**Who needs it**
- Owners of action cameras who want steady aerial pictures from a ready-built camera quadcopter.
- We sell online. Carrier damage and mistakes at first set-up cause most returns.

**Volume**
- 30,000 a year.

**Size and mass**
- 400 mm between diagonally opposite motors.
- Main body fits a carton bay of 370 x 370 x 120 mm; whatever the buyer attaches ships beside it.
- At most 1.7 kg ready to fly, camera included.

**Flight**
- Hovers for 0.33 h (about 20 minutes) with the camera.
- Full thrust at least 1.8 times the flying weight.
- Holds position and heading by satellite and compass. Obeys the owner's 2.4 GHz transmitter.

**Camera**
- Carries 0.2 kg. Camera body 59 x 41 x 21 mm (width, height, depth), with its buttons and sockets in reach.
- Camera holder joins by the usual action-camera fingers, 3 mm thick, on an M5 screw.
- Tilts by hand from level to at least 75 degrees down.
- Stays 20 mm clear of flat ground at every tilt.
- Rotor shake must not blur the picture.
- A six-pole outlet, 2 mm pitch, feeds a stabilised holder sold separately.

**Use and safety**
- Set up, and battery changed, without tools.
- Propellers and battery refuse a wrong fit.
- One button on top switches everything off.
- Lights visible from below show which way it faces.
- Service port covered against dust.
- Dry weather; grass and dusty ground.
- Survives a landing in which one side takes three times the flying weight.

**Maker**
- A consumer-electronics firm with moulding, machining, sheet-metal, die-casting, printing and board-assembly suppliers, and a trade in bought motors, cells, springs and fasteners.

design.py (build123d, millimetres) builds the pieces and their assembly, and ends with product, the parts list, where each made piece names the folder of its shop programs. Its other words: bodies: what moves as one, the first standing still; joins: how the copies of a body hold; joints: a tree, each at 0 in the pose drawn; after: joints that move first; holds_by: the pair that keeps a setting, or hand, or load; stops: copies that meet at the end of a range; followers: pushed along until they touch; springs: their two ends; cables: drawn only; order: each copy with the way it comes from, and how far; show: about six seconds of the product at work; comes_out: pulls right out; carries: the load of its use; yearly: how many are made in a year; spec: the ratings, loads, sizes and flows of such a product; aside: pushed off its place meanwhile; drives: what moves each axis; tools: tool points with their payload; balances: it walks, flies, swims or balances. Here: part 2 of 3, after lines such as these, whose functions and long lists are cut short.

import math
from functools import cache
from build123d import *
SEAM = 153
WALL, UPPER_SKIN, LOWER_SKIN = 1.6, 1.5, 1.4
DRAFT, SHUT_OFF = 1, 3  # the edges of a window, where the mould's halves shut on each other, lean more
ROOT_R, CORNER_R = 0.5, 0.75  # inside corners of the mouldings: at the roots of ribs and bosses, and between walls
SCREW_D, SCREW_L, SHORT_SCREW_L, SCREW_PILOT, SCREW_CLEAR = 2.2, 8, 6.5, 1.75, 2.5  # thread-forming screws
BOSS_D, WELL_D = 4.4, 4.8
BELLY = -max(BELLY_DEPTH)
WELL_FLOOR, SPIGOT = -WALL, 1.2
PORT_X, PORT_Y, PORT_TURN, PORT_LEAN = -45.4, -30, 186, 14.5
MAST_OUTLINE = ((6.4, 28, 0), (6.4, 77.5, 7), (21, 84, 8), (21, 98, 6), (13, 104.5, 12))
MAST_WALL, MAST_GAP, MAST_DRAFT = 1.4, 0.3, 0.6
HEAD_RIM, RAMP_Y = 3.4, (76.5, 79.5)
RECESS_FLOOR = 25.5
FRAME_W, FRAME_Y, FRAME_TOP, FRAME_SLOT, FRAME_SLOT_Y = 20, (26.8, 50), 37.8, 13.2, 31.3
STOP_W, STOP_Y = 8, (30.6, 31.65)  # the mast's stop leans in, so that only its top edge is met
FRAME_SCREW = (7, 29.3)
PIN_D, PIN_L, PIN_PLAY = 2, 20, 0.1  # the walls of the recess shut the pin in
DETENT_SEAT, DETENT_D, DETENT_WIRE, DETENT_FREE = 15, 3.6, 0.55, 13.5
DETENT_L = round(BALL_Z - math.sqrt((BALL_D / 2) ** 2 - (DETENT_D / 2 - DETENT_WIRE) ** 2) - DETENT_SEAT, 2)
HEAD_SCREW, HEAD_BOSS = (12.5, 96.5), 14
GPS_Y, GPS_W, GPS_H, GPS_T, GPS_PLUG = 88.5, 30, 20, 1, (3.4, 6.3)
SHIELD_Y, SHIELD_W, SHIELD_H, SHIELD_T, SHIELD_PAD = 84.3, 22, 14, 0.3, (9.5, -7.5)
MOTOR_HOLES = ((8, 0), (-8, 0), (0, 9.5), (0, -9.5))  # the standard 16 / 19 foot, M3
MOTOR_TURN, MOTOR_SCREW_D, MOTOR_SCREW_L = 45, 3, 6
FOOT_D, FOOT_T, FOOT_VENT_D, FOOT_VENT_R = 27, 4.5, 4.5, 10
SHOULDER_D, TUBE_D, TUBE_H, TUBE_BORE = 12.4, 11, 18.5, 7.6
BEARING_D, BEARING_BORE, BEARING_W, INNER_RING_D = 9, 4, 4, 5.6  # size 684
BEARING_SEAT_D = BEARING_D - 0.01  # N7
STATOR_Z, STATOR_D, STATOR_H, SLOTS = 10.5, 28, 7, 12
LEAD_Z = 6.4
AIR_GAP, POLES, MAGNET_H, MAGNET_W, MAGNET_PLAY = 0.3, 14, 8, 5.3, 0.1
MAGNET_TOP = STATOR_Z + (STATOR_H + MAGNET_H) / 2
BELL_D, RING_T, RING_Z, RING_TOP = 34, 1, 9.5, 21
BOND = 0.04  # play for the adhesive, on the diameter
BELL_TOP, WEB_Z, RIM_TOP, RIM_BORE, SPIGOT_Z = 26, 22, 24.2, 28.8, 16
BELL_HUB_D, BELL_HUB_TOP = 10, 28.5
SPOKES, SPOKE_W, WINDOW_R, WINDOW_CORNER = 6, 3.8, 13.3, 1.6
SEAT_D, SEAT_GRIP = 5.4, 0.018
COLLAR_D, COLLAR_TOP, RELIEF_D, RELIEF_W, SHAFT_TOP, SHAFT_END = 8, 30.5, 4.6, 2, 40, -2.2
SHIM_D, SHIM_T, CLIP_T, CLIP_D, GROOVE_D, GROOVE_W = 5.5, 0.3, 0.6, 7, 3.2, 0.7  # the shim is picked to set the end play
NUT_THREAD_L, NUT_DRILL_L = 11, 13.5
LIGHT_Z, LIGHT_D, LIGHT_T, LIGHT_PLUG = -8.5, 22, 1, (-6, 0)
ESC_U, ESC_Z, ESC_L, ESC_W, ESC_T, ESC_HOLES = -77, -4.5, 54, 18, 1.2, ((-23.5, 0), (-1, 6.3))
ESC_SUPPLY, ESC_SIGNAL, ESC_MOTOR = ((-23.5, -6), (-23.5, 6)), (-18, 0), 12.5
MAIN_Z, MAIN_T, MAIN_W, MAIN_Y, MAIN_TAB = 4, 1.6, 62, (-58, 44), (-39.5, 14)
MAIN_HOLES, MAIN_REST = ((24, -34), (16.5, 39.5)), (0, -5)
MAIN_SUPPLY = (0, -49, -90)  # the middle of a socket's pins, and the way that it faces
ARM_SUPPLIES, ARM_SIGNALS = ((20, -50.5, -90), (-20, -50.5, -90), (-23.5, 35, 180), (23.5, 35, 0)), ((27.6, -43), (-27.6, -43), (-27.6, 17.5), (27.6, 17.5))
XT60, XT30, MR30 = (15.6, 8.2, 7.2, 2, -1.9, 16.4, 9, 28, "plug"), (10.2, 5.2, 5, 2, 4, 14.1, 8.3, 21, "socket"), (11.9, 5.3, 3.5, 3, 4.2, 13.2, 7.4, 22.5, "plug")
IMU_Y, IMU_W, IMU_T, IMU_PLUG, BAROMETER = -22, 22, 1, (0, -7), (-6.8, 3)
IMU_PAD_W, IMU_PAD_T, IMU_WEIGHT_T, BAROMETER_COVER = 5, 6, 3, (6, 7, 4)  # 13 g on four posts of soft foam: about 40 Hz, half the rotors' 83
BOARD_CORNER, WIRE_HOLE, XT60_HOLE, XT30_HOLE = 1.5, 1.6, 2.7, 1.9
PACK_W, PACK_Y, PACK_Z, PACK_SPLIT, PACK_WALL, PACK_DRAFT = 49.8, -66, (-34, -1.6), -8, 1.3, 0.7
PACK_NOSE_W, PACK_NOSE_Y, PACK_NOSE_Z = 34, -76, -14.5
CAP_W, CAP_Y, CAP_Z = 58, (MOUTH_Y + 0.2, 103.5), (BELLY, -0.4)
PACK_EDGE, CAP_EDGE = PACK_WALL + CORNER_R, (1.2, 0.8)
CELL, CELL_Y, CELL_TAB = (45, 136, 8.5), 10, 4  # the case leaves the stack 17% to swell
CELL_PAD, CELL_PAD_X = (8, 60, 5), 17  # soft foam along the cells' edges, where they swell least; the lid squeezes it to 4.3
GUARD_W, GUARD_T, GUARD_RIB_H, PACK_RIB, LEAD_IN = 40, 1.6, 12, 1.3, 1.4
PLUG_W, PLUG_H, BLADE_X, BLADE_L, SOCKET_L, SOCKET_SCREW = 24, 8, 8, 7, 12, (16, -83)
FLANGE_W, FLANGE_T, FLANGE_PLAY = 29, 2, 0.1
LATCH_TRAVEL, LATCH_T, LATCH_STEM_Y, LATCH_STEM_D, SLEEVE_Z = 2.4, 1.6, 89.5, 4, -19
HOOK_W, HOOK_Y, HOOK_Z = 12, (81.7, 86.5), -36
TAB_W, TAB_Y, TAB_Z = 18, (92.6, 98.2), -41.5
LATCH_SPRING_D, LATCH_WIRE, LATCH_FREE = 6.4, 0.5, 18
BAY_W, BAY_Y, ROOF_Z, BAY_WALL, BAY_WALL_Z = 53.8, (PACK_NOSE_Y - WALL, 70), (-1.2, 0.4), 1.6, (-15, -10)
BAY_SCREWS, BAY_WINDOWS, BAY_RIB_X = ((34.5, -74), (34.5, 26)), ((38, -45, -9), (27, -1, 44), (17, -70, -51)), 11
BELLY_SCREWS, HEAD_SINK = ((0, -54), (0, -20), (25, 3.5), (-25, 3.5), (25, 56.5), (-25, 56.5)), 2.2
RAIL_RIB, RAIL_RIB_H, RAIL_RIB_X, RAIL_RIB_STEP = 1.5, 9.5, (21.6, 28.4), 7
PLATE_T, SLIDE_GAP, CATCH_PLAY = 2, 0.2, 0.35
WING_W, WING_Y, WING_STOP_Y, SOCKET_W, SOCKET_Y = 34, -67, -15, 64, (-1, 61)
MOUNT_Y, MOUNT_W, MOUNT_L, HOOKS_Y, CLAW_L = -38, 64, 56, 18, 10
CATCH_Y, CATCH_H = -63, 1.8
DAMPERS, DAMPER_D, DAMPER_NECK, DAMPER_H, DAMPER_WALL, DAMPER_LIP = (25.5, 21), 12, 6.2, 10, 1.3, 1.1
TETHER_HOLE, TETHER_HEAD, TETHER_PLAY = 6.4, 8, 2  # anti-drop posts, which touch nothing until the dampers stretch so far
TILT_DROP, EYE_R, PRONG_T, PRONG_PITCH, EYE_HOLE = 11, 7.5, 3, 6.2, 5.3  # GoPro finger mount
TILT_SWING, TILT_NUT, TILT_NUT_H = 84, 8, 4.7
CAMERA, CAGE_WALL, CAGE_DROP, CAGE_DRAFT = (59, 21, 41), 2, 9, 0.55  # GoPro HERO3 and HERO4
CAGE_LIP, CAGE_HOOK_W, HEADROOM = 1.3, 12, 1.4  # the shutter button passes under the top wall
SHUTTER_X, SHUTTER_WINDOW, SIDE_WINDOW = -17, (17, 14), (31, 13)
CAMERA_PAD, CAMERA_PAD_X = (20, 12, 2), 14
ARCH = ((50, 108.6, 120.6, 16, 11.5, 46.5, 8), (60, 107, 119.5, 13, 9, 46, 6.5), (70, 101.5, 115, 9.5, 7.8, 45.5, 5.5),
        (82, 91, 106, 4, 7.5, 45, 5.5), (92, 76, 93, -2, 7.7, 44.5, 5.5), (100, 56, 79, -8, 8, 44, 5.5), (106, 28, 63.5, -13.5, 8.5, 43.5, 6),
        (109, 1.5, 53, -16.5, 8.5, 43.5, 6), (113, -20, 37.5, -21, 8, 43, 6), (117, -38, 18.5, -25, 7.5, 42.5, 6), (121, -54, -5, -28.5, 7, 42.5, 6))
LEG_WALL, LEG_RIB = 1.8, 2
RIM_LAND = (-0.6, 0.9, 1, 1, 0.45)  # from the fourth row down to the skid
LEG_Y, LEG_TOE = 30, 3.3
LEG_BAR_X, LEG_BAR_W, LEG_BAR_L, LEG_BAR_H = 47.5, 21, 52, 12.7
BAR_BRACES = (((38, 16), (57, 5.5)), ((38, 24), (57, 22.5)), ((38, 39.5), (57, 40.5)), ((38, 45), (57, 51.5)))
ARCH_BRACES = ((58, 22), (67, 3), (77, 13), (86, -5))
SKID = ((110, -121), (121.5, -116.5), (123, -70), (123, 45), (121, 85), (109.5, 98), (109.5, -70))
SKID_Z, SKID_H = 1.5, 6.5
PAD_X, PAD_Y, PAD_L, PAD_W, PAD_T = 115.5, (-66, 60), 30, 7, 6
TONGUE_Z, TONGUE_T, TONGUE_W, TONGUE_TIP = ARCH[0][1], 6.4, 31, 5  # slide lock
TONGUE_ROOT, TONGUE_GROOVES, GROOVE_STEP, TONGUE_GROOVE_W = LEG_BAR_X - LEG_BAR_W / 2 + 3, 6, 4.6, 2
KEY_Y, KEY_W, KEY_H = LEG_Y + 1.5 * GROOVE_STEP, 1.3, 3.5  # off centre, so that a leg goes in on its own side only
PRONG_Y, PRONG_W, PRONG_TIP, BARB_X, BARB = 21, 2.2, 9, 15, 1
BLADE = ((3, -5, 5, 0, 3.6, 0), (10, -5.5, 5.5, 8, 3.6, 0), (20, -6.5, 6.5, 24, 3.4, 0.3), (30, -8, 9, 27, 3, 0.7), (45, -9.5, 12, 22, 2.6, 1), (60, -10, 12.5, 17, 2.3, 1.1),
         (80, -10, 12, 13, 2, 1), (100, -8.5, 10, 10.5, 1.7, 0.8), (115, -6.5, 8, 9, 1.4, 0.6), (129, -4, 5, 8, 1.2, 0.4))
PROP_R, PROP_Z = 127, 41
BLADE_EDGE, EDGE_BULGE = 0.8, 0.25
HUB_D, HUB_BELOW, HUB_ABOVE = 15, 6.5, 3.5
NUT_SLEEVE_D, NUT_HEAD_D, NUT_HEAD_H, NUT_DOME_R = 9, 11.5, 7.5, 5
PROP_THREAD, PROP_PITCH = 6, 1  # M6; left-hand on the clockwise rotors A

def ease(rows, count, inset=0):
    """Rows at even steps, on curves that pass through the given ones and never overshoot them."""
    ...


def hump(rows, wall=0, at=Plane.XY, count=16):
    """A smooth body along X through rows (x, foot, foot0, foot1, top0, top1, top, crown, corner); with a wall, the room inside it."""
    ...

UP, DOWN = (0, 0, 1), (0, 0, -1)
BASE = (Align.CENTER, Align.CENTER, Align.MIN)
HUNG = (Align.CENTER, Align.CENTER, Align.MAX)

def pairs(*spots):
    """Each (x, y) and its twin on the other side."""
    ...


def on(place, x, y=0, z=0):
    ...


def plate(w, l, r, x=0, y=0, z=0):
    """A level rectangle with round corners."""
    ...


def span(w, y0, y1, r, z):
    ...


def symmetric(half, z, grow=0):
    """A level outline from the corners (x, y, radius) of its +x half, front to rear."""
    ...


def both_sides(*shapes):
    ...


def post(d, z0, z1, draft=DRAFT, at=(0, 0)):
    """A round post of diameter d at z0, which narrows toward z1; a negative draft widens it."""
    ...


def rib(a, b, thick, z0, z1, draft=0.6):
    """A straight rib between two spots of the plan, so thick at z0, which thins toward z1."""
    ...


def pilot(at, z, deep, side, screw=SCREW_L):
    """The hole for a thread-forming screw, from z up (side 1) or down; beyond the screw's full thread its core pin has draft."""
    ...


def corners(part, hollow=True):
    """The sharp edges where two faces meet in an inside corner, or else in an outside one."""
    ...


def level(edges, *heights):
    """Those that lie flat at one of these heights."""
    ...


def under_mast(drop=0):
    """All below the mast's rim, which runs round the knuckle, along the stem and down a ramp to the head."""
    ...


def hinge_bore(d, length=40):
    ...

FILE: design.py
def make_mast_cover():
    # closes stem and head from below
    with BuildPart() as cover:
        extrude(symmetric(MAST_OUTLINE, HEAD_RIM - 1.4), amount=30, dir=UP, taper=MAST_DRAFT)
        add(under_mast(), mode=Mode.INTERSECT)
        add(under_mast(1.3), mode=Mode.SUBTRACT)
        split(bisect_by=Plane.XZ.offset(-FRAME_Y[1] - 1), keep=Keep.BOTTOM)
        # screw wells
        add([post(WELL_D + 2.6, HEAD_RIM - 0.5, HEAD_BOSS, DRAFT, p) for p in pairs(HEAD_SCREW)])
        add([post(WELL_D + 0.3, HEAD_RIM - 1.4, HEAD_BOSS - 1.3, DRAFT, p) for p in pairs(HEAD_SCREW)], mode=Mode.SUBTRACT)
        with Locations(*pairs(HEAD_SCREW)):
            Hole(SCREW_CLEAR / 2)
        # slotted posts for the satellite board, and a rib for its shield
        for x, y in pairs((GPS_W / 2 - 0.3, GPS_Y - GPS_T / 2)):
            extrude(plate(3.4, 3.8, 0, x, y, HEAD_RIM), amount=5, taper=DRAFT)
        extrude(plate(GPS_W + 0.1, GPS_T + 0.1, 0, 0, GPS_Y - GPS_T / 2, HEAD_RIM), amount=6, taper=-0.6, mode=Mode.SUBTRACT)
        extrude(plate(SHIELD_W - 6, 1.1, 0, 0, SHIELD_Y - SHIELD_T - 0.55, HEAD_RIM), amount=2.8)
    return cover.part


def stop_way():
    """What bounds the mast's stop; it widens downward, as the mould's halves shut along its sides."""
    return Solid.extrude_taper(span(STOP_W, STOP_Y[0] - 0.5, STOP_Y[1] + 3, 0, FRAME_TOP).face(), (0, 0, RECESS_FLOOR - 1 - FRAME_TOP), -SHUT_OFF)


def make_hinge_frame():
    with BuildPart() as frame:
        with BuildSketch(Plane.XY.offset(RECESS_FLOOR)) as outline:
            with Locations((0, sum(FRAME_Y) / 2)):
                RectangleRounded(FRAME_W, FRAME_Y[1] - FRAME_Y[0], 1)
            with Locations((0, FRAME_SLOT_Y)):
                RectangleRounded(FRAME_SLOT, 30, 0.25, align=(Align.CENTER, Align.MIN), mode=Mode.SUBTRACT)
        extrude(amount=FRAME_TOP - RECESS_FLOOR, taper=MAST_DRAFT)
        for y, mode in ((STOP_Y[0] - 1, Mode.ADD), (STOP_Y[1] + 1, Mode.SUBTRACT)):
            with BuildSketch(Plane.YZ):
                Polygon((y, RECESS_FLOOR), (STOP_Y[0], RECESS_FLOOR), (STOP_Y[1], FRAME_TOP), (y, FRAME_TOP), align=None)
            add(extrude(amount=STOP_W, both=True, mode=Mode.PRIVATE) & stop_way(), mode=mode)
        add(hinge_bore(PIN_D + PIN_PLAY), mode=Mode.SUBTRACT)
        add([pilot(p, RECESS_FLOOR, SCREW_L, 1) for p in pairs(FRAME_SCREW)], mode=Mode.SUBTRACT)
    return frame.part


def coil(d, wire, length):
    """The tube that a coil spring fills at its fitted length."""
    with BuildPart() as spring:
        with BuildSketch():
            Circle(d / 2)
            Circle(d / 2 - wire, mode=Mode.SUBTRACT)
        extrude(amount=length)
    return spring.part


def make_detent_spring():
    return coil(DETENT_D, DETENT_WIRE, DETENT_L)


def make_antenna_shield():
    with BuildPart() as shield:
        extrude(plate(SHIELD_W, SHIELD_H, 1.5), amount=SHIELD_T)
    return shield.part


TOE_OUT = Location((TONGUE_ROOT, LEG_Y, 0), LEG_TOE) * Location((-TONGUE_ROOT, -LEG_Y, 0))


def arches(wall=0):
    out = []
    for k in (3, 5):
        rows = [(r[0], r[1] - 0.25 * (r[2] - r[1]), r[k] - 1.04 * r[k + 1], r[k] + 1.04 * r[k + 1], r[k] - 0.7 * r[k + 1], r[k] + 0.7 * r[k + 1], r[2], 0.12 * (r[2] - r[1]), 0.4 * (r[2] - r[1]) + 1) for r in ARCH]
        out.append(hump(rows, wall, count=24))
    return out


def tongue():
    """The tongue between two springy prongs, which a thumb and finger pinch to free the leg."""
    with BuildSketch(Plane((0, LEG_Y, TONGUE_Z - 0.5))) as outline:
        Polygon((TONGUE_ROOT, 0), (TONGUE_ROOT, PRONG_Y), (BARB_X, PRONG_Y), (BARB_X, PRONG_Y + BARB), (BARB_X - 1.5, PRONG_Y + BARB), (PRONG_TIP, PRONG_Y - 0.6), (PRONG_TIP, PRONG_Y - PRONG_W),
                (TONGUE_ROOT - 6, PRONG_Y - PRONG_W), (TONGUE_ROOT - 6, TONGUE_W / 2), (TONGUE_TIP + 3, TONGUE_W / 2), (TONGUE_TIP, TONGUE_W / 2 - 2), (TONGUE_TIP, 0), align=None)
        fillet(outline.vertices().filter_by(lambda v: v.X == TONGUE_ROOT - 6), 1.5)
        mirror(about=Plane.XZ)
    return outline.sketch


@cache
def leg_outside():
    with BuildPart() as leg:
        with BuildSketch(Plane.XY.offset(SKID_Z - 0.5)) as skid:
            Polygon(*SKID, align=None)
            fillet(skid.vertices().filter_by(lambda v: abs(v.Y) > 80), 2.2)
        extrude(amount=SKID_H + 0.5, taper=3)
        fillet(leg.edges().group_by(Axis.Z)[-1], 1.2)
        with BuildSketch(Plane.XY.offset(TONGUE_Z - 1.7)):
            with Locations((LEG_BAR_X, LEG_Y)):
                RectangleRounded(LEG_BAR_W + 0.2, LEG_BAR_L + 0.2, 3.6)
        extrude(amount=LEG_BAR_H + 1.7, taper=5)
        fillet(leg.edges().group_by(Axis.Z)[-1], 2)
        add(arches())
        fillet(corners(leg.part).filter_by(lambda e: SKID_Z < e.center().Z < SKID_Z + SKID_H + 1), CORNER_R)
    with BuildPart() as whole:
        add(TOE_OUT * leg.part)
        extrude(tongue(), amount=TONGUE_T + 0.5, dir=UP, taper=0.6)
        fillet(corners(whole.part).filter_by(lambda e: e.center().Z > TONGUE_Z and abs(e.center().X - TONGUE_ROOT) < 5), CORNER_R)
    return whole.part


def rim_land():
    """What blunts the rear rim of the front arch, whose sweep would leave a feather edge there."""
    rows = [(*row, land) for row, land in zip(ARCH[3:], RIM_LAND)]
    with BuildPart() as land:
        with BuildSketch(Plane.XZ):
            with BuildLine():
                edge = Spline(*((x + wide, z) for x, z, *_, wide in rows[:-1]), (rows[-1][0] + rows[-1][-1], SKID_Z), (rows[-1][0] + rows[-1][-1] + 0.1, 0))
                Polyline(edge @ 1, (rows[0][0] - 5, 0), (rows[0][0] - 5, rows[0][1]), edge @ 0)
            make_face()
        extrude(amount=LEG_Y, both=True)
        with BuildSketch(Plane.YZ):
            with BuildLine():
                edge = Spline(*((middle + 0.965 * half - wide, z) for _, z, _, middle, half, *_, wide in rows))
                Polyline(edge @ 1, (LEG_Y - 8, SKID_Z), edge @ 0 + (3, 0), edge @ 0)
            make_face()
        extrude(amount=200, mode=Mode.INTERSECT)
    return land.part


@cache
def leg_inside():
    """All that lies under the leg: the channels of arches, bar and skid, and the space below their rims."""
    rim = [r[:2] for r in ARCH if SKID_Z <= r[1]]
    with BuildPart() as channels:
        # braces lead the arches' walls across the bar, and zigzag in the front arch against its twist
        across, zigzag = ([rib(a, b, LEG_RIB, TONGUE_Z + LEG_BAR_H, 82) for a, b in runs] for runs in (BAR_BRACES, zip(ARCH_BRACES, ARCH_BRACES[1:])))
        front, rear = arches(LEG_WALL)
        for cell in (front - zigzag).solids().filter_by(lambda s: s.volume > 1):
            add(cell.fillet(ROOT_R, corners(cell, False).filter_by(lambda e: e.length > 20 and ARCH_BRACES[0][0] < e.center().X < ARCH_BRACES[-1][0] and e.bounding_box().size.Z > 9)))
        add(rear)
        add(across, mode=Mode.SUBTRACT)
        with BuildSketch(Plane.XY.offset(TONGUE_Z - 1.7)):
            with Locations((LEG_BAR_X + 0.5, LEG_Y)):
                RectangleRounded(LEG_BAR_W - 2 * LEG_WALL - 0.9, LEG_BAR_L - 2 * LEG_WALL + 0.1, 1.8)
        pocket = extrude(amount=LEG_BAR_H - LEG_WALL + 1.7, taper=5, mode=Mode.PRIVATE)
        for cell in (pocket - across - zigzag).solids():
            add(cell.fillet(ROOT_R, corners(cell, False).filter_by(lambda e: e.center().Z > TONGUE_Z)))
        with BuildSketch(Plane.XY.offset(SKID_Z - 1)) as outline:
            Polygon(*SKID, align=None)
            offset(amount=-LEG_WALL, kind=Kind.INTERSECTION)
            fillet(outline.vertices().filter_by(lambda v: abs(v.Y) > 80), 1.2)
        groove = extrude(amount=PAD_T - SKID_Z + 1, taper=2, mode=Mode.PRIVATE)
        add(groove.fillet(CORNER_R, level(groove.edges(), PAD_T)))
        with BuildSketch(Plane.XZ):
            with BuildLine():
                Spline(*rim, tangents=((1, 0), (1, -9)), tangent_scalars=(1, 1))
                Polyline(rim[-1], (200, SKID_Z), (200, -80), (-80, -80), (-80, TONGUE_Z), rim[0])
            make_face()
        extrude(amount=220, both=True)
        add(rim_land())
    with BuildPart() as room:
        add(TOE_OUT * channels.part)
        # grooves core out the tongue; one is open at the tip for the rail's key
        floor = TONGUE_Z + TONGUE_T - LEG_WALL
        for k in range(TONGUE_GROOVES):
            y = LEG_Y + (k - (TONGUE_GROOVES - 1) / 2) * GROOVE_STEP
            start, lean = (TONGUE_TIP - 2, SHUT_OFF) if math.isclose(y, KEY_Y) else (TONGUE_TIP + 2.5, DRAFT)
            with BuildSketch(Plane.XY.offset(floor)):
                with Locations((start, y)):
                    SlotOverall(TONGUE_ROOT - 3.5 - start, TONGUE_GROOVE_W, align=(Align.MIN, Align.CENTER))
            groove = extrude(amount=TONGUE_T, dir=DOWN, taper=-lean, mode=Mode.PRIVATE)
            add(groove.fillet(CORNER_R, level(groove.edges(), floor)))
    return room.part


@cache
def make_leg_left():
    with BuildPart() as leg:
        add(leg_outside())
        add(leg_inside(), mode=Mode.SUBTRACT)
    return leg.part


def make_leg_right():
    with BuildPart() as leg:
        add(make_leg_left())
        mirror(about=Plane.YZ, mode=Mode.REPLACE)
    return leg.part


def blade_line(row, side):
    """Poles of a blade section's upper (1), lower (-1) or mean (0) line."""
    r, lead, trail, pitch, thick, camber = row
    swell = (thick - BLADE_EDGE) / 2
    return [(r, y := lead + (trail - lead) * along, -y * math.tan(math.radians(pitch)) + camber * bow + side * (BLADE_EDGE / 2 + swell * fat))
            for along, bow, fat in ((0, 0, 0), (0.08, 1.3, 1.8), (0.55, 1.4, 0.8), (1, 0, 0))]


def blade_rows():
    return ease(BLADE, 20)


def make_propeller_a():
    """Turns clockwise, seen from above."""
    sections = []
    for row in blade_rows():
        top, mean, under = (blade_line(row, side) for side in (1, 0, -1))
        trailing = Edge.make_bezier(top[-1], Vector(mean[-1]) + (0, 2 * EDGE_BULGE, 0), under[-1])
        leading = Edge.make_bezier(under[0], Vector(mean[0]) - (0, 2 * EDGE_BULGE, 0), top[0])
        sections.append(Face(Wire([Edge.make_bezier(*top), trailing, Edge.make_bezier(*under[::-1]), leading])))
    with BuildPart() as propeller:
        loft(sections)
        with BuildSketch():
            Ellipse(PROP_R, 30, rotation=180)
        extrude(amount=10, both=True, mode=Mode.INTERSECT)
        add(propeller.part.rotate(Axis.Z, 180))
        with BuildSketch(Plane.YZ) as hub:
            Polygon((0, -HUB_BELOW), (HUB_D / 2 - 0.5, -HUB_BELOW), (HUB_D / 2, -1.2), (HUB_D / 2, 1.2), (HUB_D / 2 - 0.3, HUB_ABOVE), (0, HUB_ABOVE), align=None)
            fillet(hub.vertices().filter_by(lambda v: v.X > 1 and abs(v.Y) > 2), 0.6)
        revolve()
        # moulded over the knurled sleeve of its nut
        Hole(NUT_SLEEVE_D / 2, 10)
    return propeller.part


def make_propeller_b():
    """Turns anticlockwise."""
    with BuildPart() as propeller:
        add(make_propeller_a())
        mirror(about=Plane.XZ, mode=Mode.REPLACE)
    return propeller.part


def make_motor_base():
    with BuildPart() as base:
        with BuildSketch(Plane.XZ) as section:
            Polygon((BEARING_SEAT_D / 2, 0), (FOOT_D / 2, 0), (FOOT_D / 2, FOOT_T), (SHOULDER_D / 2, FOOT_T), (SHOULDER_D / 2, STATOR_Z), (TUBE_D / 2, STATOR_Z), (TUBE_D / 2, TUBE_H), (BEARING_SEAT_D / 2, TUBE_H),
                    (BEARING_SEAT_D / 2, TUBE_H - BEARING_W), (TUBE_BORE / 2, TUBE_H - BEARING_W), (TUBE_BORE / 2, BEARING_W), (BEARING_SEAT_D / 2, BEARING_W), align=None)
            chamfer(section.vertices().filter_by(lambda v: v.Y in (0, TUBE_H) or v.X == FOOT_D / 2), 0.3)
        revolve()
        with Locations((0, 0, FOOT_T)):
            with Locations(*MOTOR_HOLES):
                Hole(MOTOR_SCREW_D / 2, FOOT_T)
            with PolarLocations(FOOT_VENT_R, 4, 45):
                Hole(FOOT_VENT_D / 2, FOOT_T)
    return base.part


def spoke_gap(r):
    """The sector between two spokes, out to r."""
    apex, half = SPOKE_W / 2 / math.sin(math.pi / SPOKES), math.pi / SPOKES
    with BuildSketch() as gap:
        Polygon((apex, 0), (apex + 30, -30 * math.tan(half)), (apex + 30, 30 * math.tan(half)), align=None)
        Circle(r, mode=Mode.INTERSECT)
        fillet(gap.vertices(), WINDOW_CORNER)
    return gap.sketch


def make_rotor_top():
    spigot = (BELL_D - 2 * RING_T - BOND) / 2
    with BuildPart() as top:
        with BuildSketch(Plane.XZ) as section:
            Polygon((SEAT_D / 2, WEB_Z), (RIM_BORE / 2, WEB_Z), (RIM_BORE / 2, SPIGOT_Z), (spigot, SPIGOT_Z), (spigot, RING_TOP), (BELL_D / 2, RING_TOP), (BELL_D / 2, RIM_TOP - 1), (BELL_D / 2 - 1.5, BELL_TOP),
                    (BELL_HUB_D / 2, BELL_TOP), (BELL_HUB_D / 2, BELL_HUB_TOP), (SEAT_D / 2, BELL_HUB_TOP), align=None)
            chamfer(section.vertices().filter_by(lambda v: v.Y == BELL_HUB_TOP or v.Y == SPIGOT_Z and v.X > RIM_BORE / 2 + 1), 0.3)
        revolve()
        # the spokes stand proud of the rim
        for r, z in ((BELL_D / 2 + 4, RIM_TOP), (WINDOW_R, WEB_Z)):
            with BuildSketch(Plane.XY.offset(z)):
                with PolarLocations(0, SPOKES):
                    add(spoke_gap(r))
            extrude(amount=BELL_TOP - z, mode=Mode.SUBTRACT)
        # the spigot ends in a comb, whose slots set the magnets' pitch and height
        with BuildSketch(Plane.XY.offset(SPIGOT_Z)):
            with PolarLocations(RIM_BORE / 2 + 0.6, POLES):
                Rectangle(3, MAGNET_W + MAGNET_PLAY)
        extrude(amount=MAGNET_TOP - SPIGOT_Z, mode=Mode.SUBTRACT)
    return top.part


def make_rotor_ring():
    with BuildPart() as ring:
        with BuildSketch(Plane.XY.offset(RING_Z)):
            Circle(BELL_D / 2)
            Circle(BELL_D / 2 - RING_T, mode=Mode.SUBTRACT)
        extrude(amount=RING_TOP - RING_Z)
    return ring.part


def make_motor_shaft():
    """Shafts A and B differ only in the hand of the thread."""
    groove, seat = -SHIM_T - CLIP_T, (SEAT_D + SEAT_GRIP) / 2
    with BuildPart() as shaft:
        with BuildSketch(Plane.XZ):
            Polygon((0, SHAFT_END), (BEARING_BORE / 2 - 0.3, SHAFT_END), (BEARING_BORE / 2, SHAFT_END + 0.3), (BEARING_BORE / 2, groove), (GROOVE_D / 2, groove), (GROOVE_D / 2, groove + GROOVE_W),
                    (BEARING_BORE / 2, groove + GROOVE_W), (BEARING_BORE / 2, TUBE_H), (seat - 0.15, TUBE_H), (seat, TUBE_H + 0.5), (seat, BELL_HUB_TOP), (COLLAR_D / 2, BELL_HUB_TOP), (COLLAR_D / 2, COLLAR_TOP),
                    (RELIEF_D / 2, COLLAR_TOP), (RELIEF_D / 2, COLLAR_TOP + RELIEF_W), (PROP_THREAD / 2, COLLAR_TOP + RELIEF_W), (PROP_THREAD / 2, SHAFT_TOP - 0.7), (PROP_THREAD / 2 - 0.7, SHAFT_TOP), (0, SHAFT_TOP), align=None)
        revolve()
    return shaft.part


def make_hub_nut():
    """Domed nut with a knurled sleeve, from its seat on the shaft's collar. Nuts A and B differ only in the hand of the thread."""
    sleeve, head, core = HUB_BELOW + HUB_ABOVE, NUT_HEAD_D / 2, (PROP_THREAD - PROP_PITCH) / 2
    with BuildPart() as nut:
        with BuildSketch(Plane.XZ):
            with BuildLine():
                Polyline((0, sleeve + NUT_HEAD_H), (0, NUT_DRILL_L + core / math.tan(math.radians(70))), (core, NUT_DRILL_L), (core, NUT_THREAD_L), (PROP_THREAD / 2, NUT_THREAD_L), (PROP_THREAD / 2, 0),
                         (NUT_SLEEVE_D / 2, 0), (NUT_SLEEVE_D / 2, sleeve), (head, sleeve), (head, sleeve + NUT_HEAD_H - NUT_DOME_R))
                TangentArc((head, sleeve + NUT_HEAD_H - NUT_DOME_R), (head - NUT_DOME_R, sleeve + NUT_HEAD_H), tangent=(0, 1))
                Line((head - NUT_DOME_R, sleeve + NUT_HEAD_H), (0, sleeve + NUT_HEAD_H))
            make_face()
        revolve()
    return nut.part


def make_stator_core():
    with BuildPart() as core:
        with BuildSketch(Plane.XY.offset(STATOR_Z)):
            Circle(STATOR_D / 2)
            Circle(STATOR_D / 2 - 1.1, mode=Mode.SUBTRACT)
            with PolarLocations(STATOR_D / 2 - 0.5, SLOTS, 180 / SLOTS):
                Rectangle(3, 1.6, mode=Mode.SUBTRACT)
            with PolarLocations(10, SLOTS):
                Rectangle(7, 2.2)
            Circle(7.3)
            Circle((TUBE_D + BOND) / 2, mode=Mode.SUBTRACT)
        extrude(amount=STATOR_H)
    return core.part


def make_stator_winding():
    # twelve coils as blocks, the ring of their connections, and the sleeve where the three leads leave
    with BuildPart() as one:
        with BuildSketch(Plane.YZ.offset(7.5)):
            with Locations((0, STATOR_Z + STATOR_H / 2)):
                RectangleRounded(3.5, STATOR_H + 3, 1.4)
        with BuildSketch(Plane.YZ.offset(12.3)):
            with Locations((0, STATOR_Z + STATOR_H / 2)):
                RectangleRounded(6, STATOR_H + 5, 2.6)
        loft(ruled=True)
        with Locations((10, 0, STATOR_Z)):
            Box(7, 2.2, STATOR_H, align=BASE, mode=Mode.SUBTRACT)
    with BuildPart() as winding:
        with BuildSketch(Plane.XY.offset(STATOR_Z - 3)):
            Circle(9.6)
            Circle(7.8, mode=Mode.SUBTRACT)
        extrude(amount=2)
        with PolarLocations(0, SLOTS):
            add(one.part)
        with Locations((-11, 0, LEAD_Z)):
            Box(6, 5.6, 3.2)
    return winding.part


def make_magnet():
    with BuildPart() as magnet:
        with BuildSketch(Plane.XY.offset(MAGNET_TOP)):
            Circle(BELL_D / 2 - RING_T - BOND / 2)
            Circle(STATOR_D / 2 + AIR_GAP, mode=Mode.SUBTRACT)
            Rectangle(BELL_D, MAGNET_W, align=(Align.MIN, Align.CENTER), mode=Mode.INTERSECT)
        extrude(amount=-MAGNET_H)
    return magnet.part

def ring(outer, inner, high):
    return coil(outer, (outer - inner) / 2, high)


def make_e_clip():
    with BuildPart() as clip:
        with BuildSketch():
            Circle(CLIP_D / 2)
            Circle(GROOVE_D / 2, mode=Mode.SUBTRACT)
            Polygon((0, -1.35), (1, -1.35), (4, -2.3), (4, 2.3), (1, 1.35), (0, 1.35), align=None, mode=Mode.SUBTRACT)
        extrude(amount=CLIP_T)
    return clip.part


def make_tapping_screw(length):
    with BuildPart() as screw:
        with BuildSketch(Plane.XZ):
            with BuildLine():
                Polyline((1.4, 1.8), (0, 1.8), (0, -length), (0.2, -length), (SCREW_D / 2, 1.75 - length), (SCREW_D / 2, 0), (2.1, 0), (2.1, 1))
                TangentArc((2.1, 1), (1.4, 1.8), tangent=(0, 1))
            make_face()
        revolve()
        with BuildSketch(Plane.XY.offset(0.85)):
            Rectangle(2.2, 0.5)
            Rectangle(0.5, 2.2)
        extrude(amount=1, mode=Mode.SUBTRACT)
    return screw.part


def make_washer_head_screw():
    with BuildPart() as screw:
        add(make_tapping_screw(SCREW_L))
        Cylinder(TETHER_HEAD / 2, 0.6, align=BASE)
    return screw.part


def make_motor_screw():
    with BuildPart() as screw:
        with BuildSketch(Plane.XZ):
            with BuildLine():
                Polyline((1.3, 1.65), (0, 1.65), (0, -MOTOR_SCREW_L), (1.15, -MOTOR_SCREW_L), (1.5, 0.35 - MOTOR_SCREW_L), (1.5, 0), (3.45, 0), (3.45, 0.7), (2.6, 0.7))
                RadiusArc((2.6, 0.7), (1.3, 1.65), -3)
            make_face()
        revolve()
        with BuildSketch(Plane.XY.offset(0.6)):
            RegularPolygon(1, 6, major_radius=False)
        extrude(amount=1.1, mode=Mode.SUBTRACT)
    return screw.part


PACK_FLOOR = PACK_Z[0] + PACK_WALL
GUARD_Y = CELL_Y - CELL[1] / 2 - CELL_TAB
FLANGE_Y = PACK_NOSE_Y + PACK_WALL + FLANGE_PLAY
LATCH_SPRING_L = SLEEVE_Z - PACK_FLOOR - LATCH_T


def pack_form(side, inset=0, high=None):
    """One half of the battery's case (tub, stepped nose and the deeper rear cap), smaller all round by inset."""
    ends = (PACK_Z[1], PACK_Z[1], CAP_Z[1]) if side > 0 else (PACK_Z[0], PACK_NOSE_Z, CAP_Z[0])
    outlines = ((PACK_W, PACK_Y, CAP_Y[0] + 5, 3), (PACK_NOSE_W, PACK_NOSE_Y, PACK_Y + 8, 2.5), (CAP_W, *CAP_Y, 2.5))
    with BuildPart() as form:
        for (w, y0, y1, r), end in zip(outlines, ends):
            tub = extrude(span(w - 2 * inset, y0 + inset, y1 - inset, r - inset, PACK_SPLIT), amount=high or abs(end - PACK_SPLIT) - inset, dir=(0, 0, side), taper=0 if high else PACK_DRAFT, mode=Mode.PRIVATE)
            edge = CAP_EDGE[side > 0] if w == CAP_W and not inset else PACK_EDGE - inset
            add(tub if high else tub.fillet(edge, level(tub.edges(), end - side * inset)))
    return form.part


def plug_notch(side):
    """The connector's notch in the nose of lid (1) or tray (-1); it widens toward the joint."""
    end = plate(PLUG_W + 0.1, 3.6, 0, 0, PACK_NOSE_Y + 0.8, PACK_SPLIT + side * (PLUG_H + 0.1) / 2)
    return Solid.extrude_taper(end.face(), (0, 0, -side * (PLUG_H / 2 + 1)), -SHUT_OFF)


def pack_ribs(y, x0, x1, z0, z1):
    """A cross rib on each side of the case, with its front face at y."""
    return both_sides(rib((x0, y + PACK_RIB / 2), (x1, y + PACK_RIB / 2), PACK_RIB, z0, z1))


def flange_ribs(z0):
    """Behind the connector's flange; they and the nose's wall take the force of plugging in and pulling out."""
    return pack_ribs(FLANGE_Y + FLANGE_T + FLANGE_PLAY, PLUG_W / 2 + FLANGE_PLAY, PACK_NOSE_W / 2 - PACK_WALL + 0.3, z0, PACK_SPLIT)


def make_battery_tray():
    with BuildPart() as tray:
        add(pack_form(-1))
        # lead-in for the sill
        with BuildSketch(Plane.YZ):
            with Locations((PACK_Y, PACK_Z[0])):
                RegularPolygon(LEAD_IN + 0.3, 4)
        extrude(amount=PACK_W, both=True, mode=Mode.SUBTRACT)
        add(pack_form(-1, PACK_WALL), mode=Mode.SUBTRACT)
        # tongue of the ultrasonic joint, with its energy director drawn as melted
        add(pack_form(1, PACK_WALL / 2 + 0.05, 0.8) - pack_form(1, PACK_WALL, 0.8))
        # ribs at the cells' ends, behind the protection board and behind the connector's flange
        flank = PACK_W / 2 - PACK_WALL + 0.2
        for y in (CELL_Y - CELL[1] / 2 - PACK_RIB - 0.3, CELL_Y + CELL[1] / 2 + 0.3):
            add(pack_ribs(y, TAB_W / 2 + 3, flank, PACK_FLOOR, PACK_FLOOR + 2.8))
        add(pack_ribs(GUARD_Y + 0.2, GUARD_W / 2 - 2.4, flank, PACK_FLOOR, PACK_FLOOR + GUARD_RIB_H))
        add(flange_ribs(PACK_NOSE_Z + PACK_WALL))
        # windows for hook and tab, and the notch for the connector
        extrude(span(HOOK_W + 0.6, HOOK_Y[0] - 0.3, HOOK_Y[1] + 0.3, 0, PACK_FLOOR), amount=2, dir=DOWN, mode=Mode.SUBTRACT)
        extrude(span(TAB_W + 0.6, TAB_Y[0] - 0.3, TAB_Y[1] + 0.3, 1.3, CAP_Z[0]), amount=2, mode=Mode.SUBTRACT)
        add(plug_notch(-1), mode=Mode.SUBTRACT)
    return tray.part


def make_battery_lid():
    with BuildPart() as lid:
        add(pack_form(1))
        # lead-in for the bay's roof
        with BuildSketch(Plane.YZ):
            with Locations((PACK_NOSE_Y, PACK_Z[1])):
                RegularPolygon(LEAD_IN, 4)
        extrude(amount=PACK_W, both=True, mode=Mode.SUBTRACT)
        add(pack_form(1, PACK_WALL), mode=Mode.SUBTRACT)
        add(flange_ribs(PACK_Z[1] - PACK_WALL))
        add(pack_form(1, PACK_WALL / 2 - 0.05, 0.8), mode=Mode.SUBTRACT)
        # label field
        extrude(span(30, -45, 62, 5, PACK_Z[1]), amount=0.3, dir=DOWN, mode=Mode.SUBTRACT)
        # sleeve that guides the latch and seats its spring
        add(post(LATCH_STEM_D + 3, SLEEVE_Z, CAP_Z[1], -0.6, (0, LATCH_STEM_Y)) & pack_form(1, PACK_WALL / 2) + post(10, SLEEVE_Z, PACK_SPLIT + 1, DRAFT, (0, LATCH_STEM_Y)))
        add(post(LATCH_STEM_D + 0.3, SLEEVE_Z, PACK_Z[1] - PACK_WALL, 0.6, (0, LATCH_STEM_Y)), mode=Mode.SUBTRACT)
        add(plug_notch(1), mode=Mode.SUBTRACT)
    return lid.part


def make_battery_latch():
    """Hook and ribbed tab on one plate; pressing the tab up lifts the hook over the sill."""
    top = PACK_FLOOR + LATCH_T
    with BuildPart() as latch:
        extrude(span(TAB_W + 3, HOOK_Y[0] - 2, TAB_Y[1] + 0.2, 1.5, PACK_FLOOR), amount=LATCH_T)
        extrude(span(TAB_W, *TAB_Y, 1, PACK_FLOOR), amount=PACK_FLOOR - TAB_Z, dir=DOWN, taper=0.6)
        with BuildSketch(Plane.XY.offset(TAB_Z)):
            with Locations((0, sum(TAB_Y) / 2)):
                with GridLocations(2.6, 1, 6, 1):
                    Rectangle(1.2, 4)
        extrude(amount=0.5, dir=DOWN, taper=20)
        with BuildSketch(Plane.YZ):
            Polygon((HOOK_Y[0], PACK_FLOOR), (HOOK_Y[0] + 0.1, PACK_Z[0] + 0.2), (HOOK_Y[1] - 0.8, HOOK_Z), (HOOK_Y[1] - 0.05, HOOK_Z), (HOOK_Y[1], PACK_FLOOR), align=None)
        extrude(amount=HOOK_W / 2, both=True)
        add(post(LATCH_STEM_D + 0.2, top, PACK_Z[1] - PACK_WALL - LATCH_TRAVEL, 0.6, (0, LATCH_STEM_Y)))
        # cored from above
        extrude(span(TAB_W - 2.8, TAB_Y[0] + 1.4, TAB_Y[1] - 1.4, 0.5, top), amount=top - TAB_Z - 1.5, dir=DOWN, taper=DRAFT, mode=Mode.SUBTRACT)
        extrude(span(HOOK_W - 3, HOOK_Y[0] + 1.4, HOOK_Y[1] - 1.3, 0.5, top), amount=2.4, dir=DOWN, taper=2, mode=Mode.SUBTRACT)
    return latch.part


def make_latch_spring():
    return coil(LATCH_SPRING_D, LATCH_WIRE, LATCH_SPRING_L)


def make_cell():
    with BuildPart() as cell:
        Box(*CELL, align=BASE)
        fillet(cell.edges().filter_by(Axis.Y), 1.5)
        with Locations(*((x, y, CELL[2] / 2) for x, y in pairs((11, -CELL[1] / 2 - CELL_TAB / 2)))):
            Box(12, CELL_TAB, 0.3)
    return cell.part


def make_cell_pad():
    with BuildPart() as pad:
        extrude(plate(*CELL_PAD[:2], 2), amount=CELL_PAD[2])
    return pad.part


def make_protection_board():
    with BuildPart() as guard:
        with Locations((0, GUARD_Y - GUARD_T / 2, PACK_FLOOR)):
            Box(GUARD_W, GUARD_T, PACK_SPLIT + PLUG_H / 2 - PACK_FLOOR, align=BASE)
        with Locations((0, GUARD_Y + 1, -22)):
            Box(8, 2, 12)
    return guard.part


def contact_blades(grow=0):
    """Two power blades and four for balance and thermistor."""
    return [Solid.make_box(0.8 + grow, BLADE_L + 5 * grow, high + grow, Plane((x - 0.4 - grow / 2, PACK_NOSE_Y, PACK_SPLIT - (high + grow) / 2)))
            for x, high in ((BLADE_X, 5), (-BLADE_X, 5), (4.2, 3), (1.4, 3), (-1.4, 3), (-4.2, 3))]


def make_pack_connector():
    with BuildPart() as plug:
        extrude(span(PLUG_W, PACK_NOSE_Y + 0.3, GUARD_Y - GUARD_T, 0, PACK_SPLIT), amount=PLUG_H / 2, both=True)
        extrude(span(FLANGE_W, FLANGE_Y, FLANGE_Y + FLANGE_T, 0, PACK_SPLIT), amount=PLUG_H / 2, both=True)
        add(contact_blades(0.04), mode=Mode.SUBTRACT)
    return plug.part


def make_bay_connector():
    with BuildPart() as socket:
        extrude(span(PLUG_W, PACK_NOSE_Y - SOCKET_L, PACK_NOSE_Y, 0, PACK_SPLIT), amount=PLUG_H / 2, both=True)
        extrude(plate(2 * SOCKET_SCREW[0] + 6, 6, 2.5, 0, SOCKET_SCREW[1], PACK_SPLIT), amount=WALL)
        add(contact_blades())
        with Locations(*pairs(SOCKET_SCREW)):
            Cylinder(SCREW_CLEAR / 2, 30, mode=Mode.SUBTRACT)
    return socket.part


def make_battery_bay():
    """Roof, side walls and front wall of the bay; it carries connector, main board and receiver."""
    roof, wall_y, flank = ROOF_Z[1] - ROOF_Z[0], PACK_NOSE_Y - WALL / 2, BAY_W / 2 - BAY_WALL / 2
    with BuildPart() as bay:
        with BuildSketch(Plane.XY.offset(ROOF_Z[0])):
            add(span(BAY_W + 1, BAY_Y[0] - 0.5, BAY_Y[1], 1, 0))
            add(span(2 * SOCKET_SCREW[0] + 8, SOCKET_SCREW[1] - 4, PACK_NOSE_Y + 5, 3, 0))
            for x, y in BAY_SCREWS:
                with Locations((0, y)):
                    SlotCenterToCenter(2 * x, 7)
            for window in BAY_WINDOWS:
                add(span(*window, 4, 0), mode=Mode.SUBTRACT)
            with Locations(*pairs(*BAY_SCREWS)):
                Circle(SCREW_CLEAR / 2, mode=Mode.SUBTRACT)
        extrude(amount=roof)
        # the front wall stops the battery; with the side walls and two gussets it boxes in the connector's posts
        add(both_sides(rib((flank, BAY_Y[0] + 0.3), (flank, BAY_Y[1] - 1), BAY_WALL, ROOF_Z[0], BAY_WALL_Z[0])))
        add(rib((-flank, wall_y), (flank, wall_y), WALL, ROOF_Z[0], BAY_WALL_Z[0]))
        fillet(corners(bay.part).filter_by(lambda e: abs(e.center().X) < flank and wall_y < e.center().Y < BAY_Y[1] - 2 and e.length > 10), CORNER_R)
        # lead-in for the battery's nose
        with BuildSketch(Plane.YZ):
            Polygon((BAY_Y[1] - 3, ROOF_Z[0]), (BAY_Y[1], ROOF_Z[0]), (BAY_Y[1], ROOF_Z[0] + 1), align=None)
        extrude(amount=BAY_W / 2 - BAY_WALL - CORNER_R - 0.1, both=True, mode=Mode.SUBTRACT)
        with BuildSketch(Plane.YZ):
            Polygon((PACK_Y, BAY_WALL_Z[0]), (BAY_Y[1], BAY_WALL_Z[0]), (BAY_Y[1], BAY_WALL_Z[1]), (PACK_Y + 20, BAY_WALL_Z[1]), align=None)
        extrude(amount=BAY_W, both=True, mode=Mode.SUBTRACT)
        extrude(span(PLUG_W + 0.4, BAY_Y[0] - 1, PACK_NOSE_Y + 1, 0, PACK_SPLIT + PLUG_H / 2 + 0.2), amount=15, dir=DOWN, taper=-DRAFT, mode=Mode.SUBTRACT)
        add(both_sides(rib(SOCKET_SCREW, (SOCKET_SCREW[0], wall_y), WALL, ROOF_Z[0], PACK_SPLIT + WALL)))
        add([post(BOSS_D, PACK_SPLIT + WALL, ROOF_Z[0], -DRAFT, p) for p in pairs(SOCKET_SCREW)])
        add([post(BOSS_D, MAIN_Z, ROOF_Z[1], -DRAFT, p) for p in pairs(*MAIN_HOLES)])
        # rests under the main board, for the push on the button and on the front sockets; the long ones stiffen the roof's front
        add(post(3, MAIN_Z, ROOF_Z[1], -DRAFT, MAIN_REST))
        add(both_sides(rib((BAY_RIB_X, SOCKET_SCREW[1] - 2), (BAY_RIB_X, BAY_WINDOWS[0][1] - 2), 1.2, ROOF_Z[1], MAIN_Z)))
        fillet(level(corners(bay.part), ROOF_Z[1]), ROOT_R)
        with Locations(*pairs(SOCKET_SCREW, *MAIN_HOLES)):
            Cylinder(SCREW_PILOT / 2, 20, mode=Mode.SUBTRACT)
    return bay.part


RAIL_Z = TONGUE_Z - SEAM - SLIDE_GAP  # top of the rail's plate
SHOE_Z = RAIL_Z - PLATE_T - SLIDE_GAP
CLAW_LIP = RAIL_Z + SLIDE_GAP - SHOE_Z
MOUNT_Z = SHOE_Z - PLATE_T - DAMPER_H
TILT_Z = MOUNT_Z - PLATE_T - TILT_DROP
WELL_TOP = RAIL_Z + HEAD_SINK  # where the rail meets the belly's bosses
POCKET = (CAMERA[0] + 2 * SLIDE_GAP, CAMERA[1] + SLIDE_GAP, CAMERA[2] + HEADROOM)
CAGE_DEEP, CAGE_MIDDLE = POCKET[1] + CAGE_LIP, -CAGE_DROP - CAGE_WALL - POCKET[2] / 2
TETHER_SPOTS, TETHER_TOP = pairs((DAMPERS[0], 0)), SHOE_Z + TETHER_PLAY - TILT_Z
DAMPER_SPOTS = pairs((DAMPERS[0], DAMPERS[1]), (DAMPERS[0], -DAMPERS[1]))
NUT_SEAT = Location((-PRONG_PITCH - PRONG_T / 2, 0, 0), (0, -90, 0))
CLAW_SPOTS = pairs((WING_W / 2, HOOKS_Y), (WING_W / 2, -HOOKS_Y))


def make_belly_rail():
    # sockets for both legs, and in front of them the rail for the camera mount
    high = BELLY - RAIL_Z
    with BuildPart() as rail:
        with BuildSketch(Plane.XY.offset(RAIL_Z)):
            add(symmetric(((WING_W / 2 - 2, WING_Y, 1), (WING_W / 2, WING_Y + 4, 4), (WING_W / 2, WING_STOP_Y, 0), (WING_W / 2 + 2.5, WING_STOP_Y, 0.5), (WING_W / 2 + 2.5, SOCKET_Y[0], 4),
                           (SOCKET_W / 2, SOCKET_Y[0], 4), (SOCKET_W / 2, SOCKET_Y[1], 4)), 0))
            # finger room at the legs' prongs
            with Locations(*((0, LEG_Y + way * (PRONG_Y + 3.5)) for way in (1, -1))):
                RectangleRounded(2 * BARB_X - 1, 16, 3, mode=Mode.SUBTRACT)
        extrude(amount=-PLATE_T)
        # on top: the mount's spine, and stops and guides for the legs
        with BuildSketch(Plane.XY.offset(RAIL_Z)):
            with Locations(*pairs((TONGUE_TIP - CATCH_PLAY - 0.65, MOUNT_Y + 3))):
                Rectangle(1.3, MOUNT_L - 2)
            with Locations(*pairs((TONGUE_TIP - CATCH_PLAY - 0.65, LEG_Y))):
                Rectangle(1.3, TONGUE_W)
            with Locations(*pairs(*(((BARB_X + SOCKET_W / 2 - 2) / 2, LEG_Y + way * (PRONG_Y + SLIDE_GAP + 0.9)) for way in (1, -1)))):
                Rectangle(SOCKET_W / 2 - 2 - BARB_X, 1.8)
        extrude(amount=high - 0.05, taper=0.6)
        add(both_sides(rib((TONGUE_TIP - 1, KEY_Y), (SOCKET_W / 2 - 2, KEY_Y), KEY_W, RAIL_Z, RAIL_Z + KEY_H)))
        # their roots are rounded, but for the ends that the legs' barbs catch on
        fillet(level(corners(rail.part), RAIL_Z).filter_by(lambda e: e.length > 2), ROOT_R)
        # the catch for the mount; a pad stiffens the bar that its hook bears on
        extrude(span(6, CATCH_Y, CATCH_Y + 4.4, 0, RAIL_Z + ROOT_R), amount=PLATE_T + ROOT_R, dir=DOWN, mode=Mode.SUBTRACT)
        extrude(span(2 * TONGUE_TIP, WING_Y, CATCH_Y, 0, RAIL_Z), amount=CATCH_H, taper=DRAFT)
        # below: a grid of ribs leads the tongues' push to the four screws beside the shell's flanks
        with BuildSketch(Plane((0, LEG_Y, RAIL_Z - PLATE_T))):
            with GridLocations(1, RAIL_RIB_STEP, 1, 5):
                Rectangle(2 * RAIL_RIB_X[1], RAIL_RIB)
            with Locations(*pairs(*((x, 0) for x in RAIL_RIB_X))):
                Rectangle(RAIL_RIB, SOCKET_Y[1] - SOCKET_Y[0] - 3)
        extrude(amount=RAIL_RIB_H, dir=DOWN, taper=DRAFT)
        fillet(corners(rail.part).filter_by(lambda e: e.center().Z < RAIL_Z - PLATE_T + 0.1), CORNER_R)
        # the screws go in from below, sunk in wells whose collars locate the rail on the belly's bosses
        add([post(WELL_D + 2.4, RAIL_Z, WELL_TOP + SPIGOT, DRAFT, p) for p in BELLY_SCREWS])
        add([post(BOSS_D + 0.6, WELL_TOP, BELLY, -3, p) for p in BELLY_SCREWS], mode=Mode.SUBTRACT)
        add([post(WELL_D, WELL_TOP - PLATE_T, RAIL_Z - PLATE_T - CORNER_R, -DRAFT, p) for p in BELLY_SCREWS], mode=Mode.SUBTRACT)
        with Locations(*((*p, WELL_TOP) for p in BELLY_SCREWS)):
            Hole(SCREW_CLEAR / 2, PLATE_T + 1)
    return rail.part


def claw_windows():
    """The mould's way to the underside of each claw's lip."""
    return [Solid.extrude_taper(plate(3, CLAW_L + 1, 0, x - math.copysign(1.5 - SLIDE_GAP, x), y, CLAW_LIP).face(), (0, 0, -CLAW_LIP - PLATE_T - 1), -DRAFT) for x, y in CLAW_SPOTS]


def make_mount_shoe():
    # slides on the rail from the front, and its tab is pulled down to free it
    catch = CATCH_Y - MOUNT_Y
    with BuildPart() as shoe:
        with BuildSketch():
            RectangleRounded(MOUNT_W, MOUNT_L, 6.5)
            with Locations(*pairs((5.7, -MOUNT_L / 2 + 10))):
                SlotOverall(26, 1.4, rotation=90, mode=Mode.SUBTRACT)
            with Locations((0, -MOUNT_L / 2)):
                RectangleRounded(10, 16, 2.5)
            with Locations(*DAMPER_SPOTS):
                Circle(DAMPER_NECK / 2, mode=Mode.SUBTRACT)
            with Locations(*TETHER_SPOTS):
                Circle(TETHER_HOLE / 2, mode=Mode.SUBTRACT)
            with Locations((0, 12)):
                RectangleRounded(20, 20, 4, mode=Mode.SUBTRACT)
        extrude(amount=-PLATE_T)
        for y in (HOOKS_Y, -HOOKS_Y):
            with BuildSketch(Plane.XZ.offset(-y)):
                x = WING_W / 2 + SLIDE_GAP
                Polygon((x, 0), (x + 1.9, 0), (x + 1.8, CLAW_LIP + 1.8), (x - 2.6, CLAW_LIP + 1.8), (x - 2.7, CLAW_LIP), (x, CLAW_LIP), align=None)
                mirror(about=Plane.YZ)
            extrude(amount=CLAW_L / 2, both=True)
        add(claw_windows(), mode=Mode.SUBTRACT)
        with BuildSketch(Plane.YZ):
            Polygon((catch + CATCH_PLAY, 0), (catch + 4.1, 0), (catch + 1, CATCH_H), (catch + CATCH_PLAY, CATCH_H), align=None)
        extrude(amount=2.6, both=True)
    return shoe.part


def prong(x, root):
    """One finger of the camera's hinge, from its eye on the tilt axis up or down to its root; it narrows along its mould's pull."""
    half, reach = PRONG_T / 2, TILT_DROP + 2
    lean = reach * math.tan(math.radians(0.55))
    with BuildPart() as finger:
        with BuildSketch(Plane.YZ.offset(x)):
            Circle(EYE_R)
            with Locations((0, root / 2)):
                Trapezoid(2 * EYE_R, abs(root), 91 if root > 0 else 90)
        extrude(amount=PRONG_T, both=True)
        with BuildSketch(Plane.XZ if root > 0 else Plane.XY):
            end = half + lean if root > 0 else half - lean
            Polygon((x - half + lean, -reach), (x + half - lean, -reach), (x + half, 0), (x + end, reach), (x - end, reach), (x - half, 0), align=None)
        extrude(amount=15, both=True, mode=Mode.INTERSECT)
    return finger.part


def tilt_bore():
    return Solid.make_cylinder(EYE_HOLE / 2, 30, Plane((-15, 0, 0), z_dir=(1, 0, 0)))


def make_mount_plate():
    # hangs on the dampers, with three fingers about the tilt axis
    with BuildPart() as mount:
        with BuildSketch(Plane.XY.offset(TILT_DROP)):
            RectangleRounded(MOUNT_W, MOUNT_L, 6.5)
            with Locations(*DAMPER_SPOTS):
                Circle(DAMPER_NECK / 2, mode=Mode.SUBTRACT)
            with Locations((0, 19), (0, -19)):
                RectangleRounded(34, 10, 4, mode=Mode.SUBTRACT)
        extrude(amount=PLATE_T)
        # two ribs end the tilt before the camera meets a damper
        swing = math.radians(TILT_SWING)
        y, z = (CAGE_DEEP / 2 * math.cos(swing) + CAGE_DROP * math.sin(swing), CAGE_DEEP / 2 * math.sin(swing) - CAGE_DROP * math.cos(swing))
        add([rib((-DAMPERS[0], way * y), (DAMPERS[0], way * y), WALL, TILT_DROP, z) for way in (1, -1)])
        # anti-drop posts pass loosely through the shoe, and a screw's wide head ends each
        add([post(BOSS_D, TETHER_TOP, TILT_DROP + PLATE_T, -0.6, p) for p in TETHER_SPOTS])
        add([pilot(p, TETHER_TOP, TETHER_TOP - TILT_DROP - PLATE_T, -1) for p in TETHER_SPOTS], mode=Mode.SUBTRACT)
        add([prong(k * PRONG_PITCH, TILT_DROP + 0.5) for k in (-1, 0, 1)])
        # a collar on the outer finger is moulded round the nut
        with BuildSketch(Plane.YZ.offset(-PRONG_PITCH)):
            Circle(TILT_NUT / 2 + 2.2)
        extrude(amount=-PRONG_T / 2 - TILT_NUT_H - 1.2, taper=DRAFT)
        add([NUT_SEAT * make_thumb_nut(), tilt_bore()], mode=Mode.SUBTRACT)
    return mount.part


def hook_window():
    """The mould's way from the front to the face of the camera's hook; its floor has draft, and its sides and top shut on the core."""
    with BuildPart() as way:
        for run in (0, CAGE_DEEP + 2):
            drop, lean = (run * math.tan(math.radians(angle)) for angle in (0.6, SHUT_OFF))
            with BuildSketch(Plane.XZ.offset(run - CAGE_DEEP / 2)):
                with Locations((0, CAGE_MIDDLE - POCKET[2] / 2 - 0.3 - drop)):
                    Rectangle(CAGE_HOOK_W + 1 + 2 * lean, 2.4 + drop + lean, align=(Align.CENTER, Align.MIN))
        loft(ruled=True)
    return way.part


def cage_window(way):
    """The opening for the shutter button (up), or for the side button or the sockets and card (along x)."""
    if way == UP:
        at, size, along = (SHUTTER_X, CAGE_LIP / 2, -CAGE_DROP - CAGE_WALL - 0.1), SHUTTER_WINDOW, (1, 0, 0)
    else:
        at, size, along = (way[0] * (POCKET[0] / 2 - 0.1), CAGE_LIP / 2, CAGE_MIDDLE), SIDE_WINDOW, UP
    return Solid.extrude_taper((Plane(at, along, way) * plate(*size, 6 if way == UP else 3)).face(), Vector(way) * (CAGE_WALL + 0.6), -3)


def make_camera_frame():
    # hangs from the tilt axis; the camera is pushed in from behind to the front lip, and a hook on the springy bottom wall closes behind it
    w, deep, high = POCKET
    with BuildPart() as cage:
        with BuildSketch(Plane.XZ):
            with Locations((0, CAGE_MIDDLE)):
                RectangleRounded(w + 2 * CAGE_WALL + 0.2, high + 2 * CAGE_WALL + 0.2, 4)
        extrude(amount=CAGE_DEEP / 2, both=True, taper=CAGE_DRAFT)
        with BuildSketch(Plane.XZ.offset(CAGE_DEEP / 2 - CAGE_LIP)):
            with Locations((0, CAGE_MIDDLE)):
                RectangleRounded(w, high, 1.5)
        extrude(amount=-deep - 1, taper=-CAGE_DRAFT, mode=Mode.SUBTRACT)
        with BuildSketch(Plane.XZ):
            with Locations((0, CAGE_MIDDLE - HEADROOM / 2)):
                RectangleRounded(CAMERA[0] - 2.4, CAMERA[2] - 2.4, 2)
        extrude(amount=deep, mode=Mode.SUBTRACT)
        with BuildSketch(Plane.XZ.offset(1 - CAGE_DEEP / 2)):
            with Locations((0, CAGE_MIDDLE - high / 2 - 0.45)):
                Rectangle(CAGE_HOOK_W, 3)
        extrude(amount=-5, taper=DRAFT)
        chamfer(cage.edges().group_by(Axis.Y)[-1].sort_by(Axis.Z)[-1], 2.6, 1.3, reference=cage.faces().filter_by(lambda f: f.center().Y > CAGE_DEEP / 2 + 1).sort_by(Axis.Z)[-1])
        add([hook_window(), *(cage_window(way) for way in (UP, (1, 0, 0), (-1, 0, 0)))], mode=Mode.SUBTRACT)
        add([prong(k * PRONG_PITCH / 2, -CAGE_DROP - 0.8) for k in (-1, 1)])
        add(tilt_bore(), mode=Mode.SUBTRACT)
    return cage.part


def make_camera_pad():
    # under the frame's top wall; the camera squeezes it to the headroom
    with BuildPart() as pad:
        extrude(plate(*CAMERA_PAD[:2], 2), amount=CAMERA_PAD[2])
    return pad.part


def make_damper():
    """A hollow ball, which gives by bending its thin wall."""
    neck, half, bore = DAMPER_NECK / 2, DAMPER_H / 2, 1.8
    with BuildPart() as damper:
        with BuildSketch(Plane.XZ):
            with Locations((neck + 0.4, 0)):
                Ellipse(DAMPER_D / 2 - neck - 0.4, half - 1.2)
                Ellipse(DAMPER_D / 2 - neck - 0.4 - DAMPER_WALL, half - 1.2 - DAMPER_WALL, mode=Mode.SUBTRACT)
                Rectangle(DAMPER_D, DAMPER_H, align=(Align.MAX, Align.CENTER), mode=Mode.SUBTRACT)
            Polygon((bore, half - 1.2 - DAMPER_WALL), (neck + 0.4, half - 1.2 - DAMPER_WALL), (neck + 0.4, half - 1), (neck + DAMPER_LIP, half - 0.8), (neck + DAMPER_LIP, half), (neck, half), (neck, half + PLATE_T),
                    (neck + DAMPER_LIP, half + PLATE_T), (neck + 0.3, half + PLATE_T + 1.3), (bore, half + PLATE_T + 1.3), align=None)
            mirror(about=Plane.XZ)
        revolve()
    return damper.part


def make_thumb_screw():
    with BuildPart() as screw:
        Cylinder(2.5, 21, align=HUNG)
        Cylinder(5, 24, align=BASE)
        with BuildSketch(Plane.XY.offset(24)):
            Circle(8.5)
            with PolarLocations(10, 6):
                Circle(3.2, mode=Mode.SUBTRACT)
        extrude(amount=9)
    return screw.part


def make_thumb_nut():
    with BuildPart() as nut:
        with BuildSketch():
            RegularPolygon(TILT_NUT / 2, 6, major_radius=False)
            Circle(2.5, mode=Mode.SUBTRACT)
        extrude(amount=TILT_NUT_H)
    return nut.part


def make_skid_pad():
    with BuildPart() as pad:
        extrude(plate(PAD_W, PAD_L, 1), amount=PAD_T)
    return pad.part


def main_outline():
    x, tab = MAIN_W / 2, MAIN_TAB[1] / 2
    return [(-x, MAIN_Y[0]), (x, MAIN_Y[0]), (x, MAIN_Y[1]), (-x, MAIN_Y[1]), (-x, PORT_Y + tab), (MAIN_TAB[0], PORT_Y + tab), (MAIN_TAB[0], PORT_Y - tab), (-x, PORT_Y - tab)]


def make_main_board():
    with BuildPart() as board:
        with BuildSketch() as outline:
            Polygon(*main_outline(), align=None)
            fillet(outline.vertices(), BOARD_CORNER)
            with Locations(*pairs(*MAIN_HOLES)):
                Circle(SCREW_CLEAR / 2, mode=Mode.SUBTRACT)
            for kind, hole, sockets in ((XT60, XT60_HOLE, [MAIN_SUPPLY]), (XT30, XT30_HOLE, ARM_SUPPLIES)):
                with Locations(*(on(Location((x, y, 0), way), 0, v) for x, y, way in sockets for v in poles(kind))):
                    Circle(hole / 2, mode=Mode.SUBTRACT)
        extrude(amount=MAIN_T)
    return board.part


def make_speed_controller():
    with BuildPart() as board:
        extrude(plate(ESC_L, ESC_W, BOARD_CORNER), amount=ESC_T)
        with Locations(*ESC_HOLES):
            Hole(SCREW_CLEAR / 2)
        with Locations(*ESC_SUPPLY):
            Hole(WIRE_HOLE / 2)
    return board.part


def make_light_board():
    with BuildPart() as board:
        Cylinder(LIGHT_D / 2, LIGHT_T, align=BASE)
        Hole(SCREW_CLEAR / 2)
    return board.part


def make_satellite_board():
    with BuildPart() as board:
        extrude(plate(GPS_W, GPS_H, BOARD_CORNER), amount=GPS_T)
    return board.part


def make_inertial_board():
    with BuildPart() as board:
        extrude(plate(IMU_W, IMU_W, BOARD_CORNER), amount=IMU_T)
    return board.part


def make_sensor_pad():
    with BuildPart() as pad:
        extrude(plate(IMU_PAD_W, IMU_PAD_W, 1), amount=IMU_PAD_T)
    return pad.part


def make_sensor_weight():
    with BuildPart() as weight:
        extrude(plate(IMU_W, IMU_W, BOARD_CORNER), amount=IMU_WEIGHT_T)
    return weight.part


def make_barometer_cover():
    # open-cell foam, stuck by its rim, keeps draught and light off the barometer
    with BuildPart() as cover:
        extrude(plate(*BAROMETER_COVER[:2], 1), amount=BAROMETER_COVER[2])
    return cover.part


def poles(kind):
    """Where a connector's poles lie across it, from the right."""
    pitch, count = kind[2:4]
    return [(k - (count - 1) / 2) * pitch for k in range(count)]


def housing(kind, x0, x1, inset=0):
    """A length of a connector's body; two corners are cut off, so that it mates one way only."""
    w, high = kind[:2]
    with BuildPart() as body:
        with BuildSketch(Plane.YZ.offset(x0)) as profile:
            with Locations((0, high / 2)):
                Rectangle(w - 2 * inset, high - 2 * inset)
            chamfer(profile.vertices().group_by(Axis.X)[-1], high / 4 - inset / 2)
        extrude(amount=x1 - x0)
    return body.part
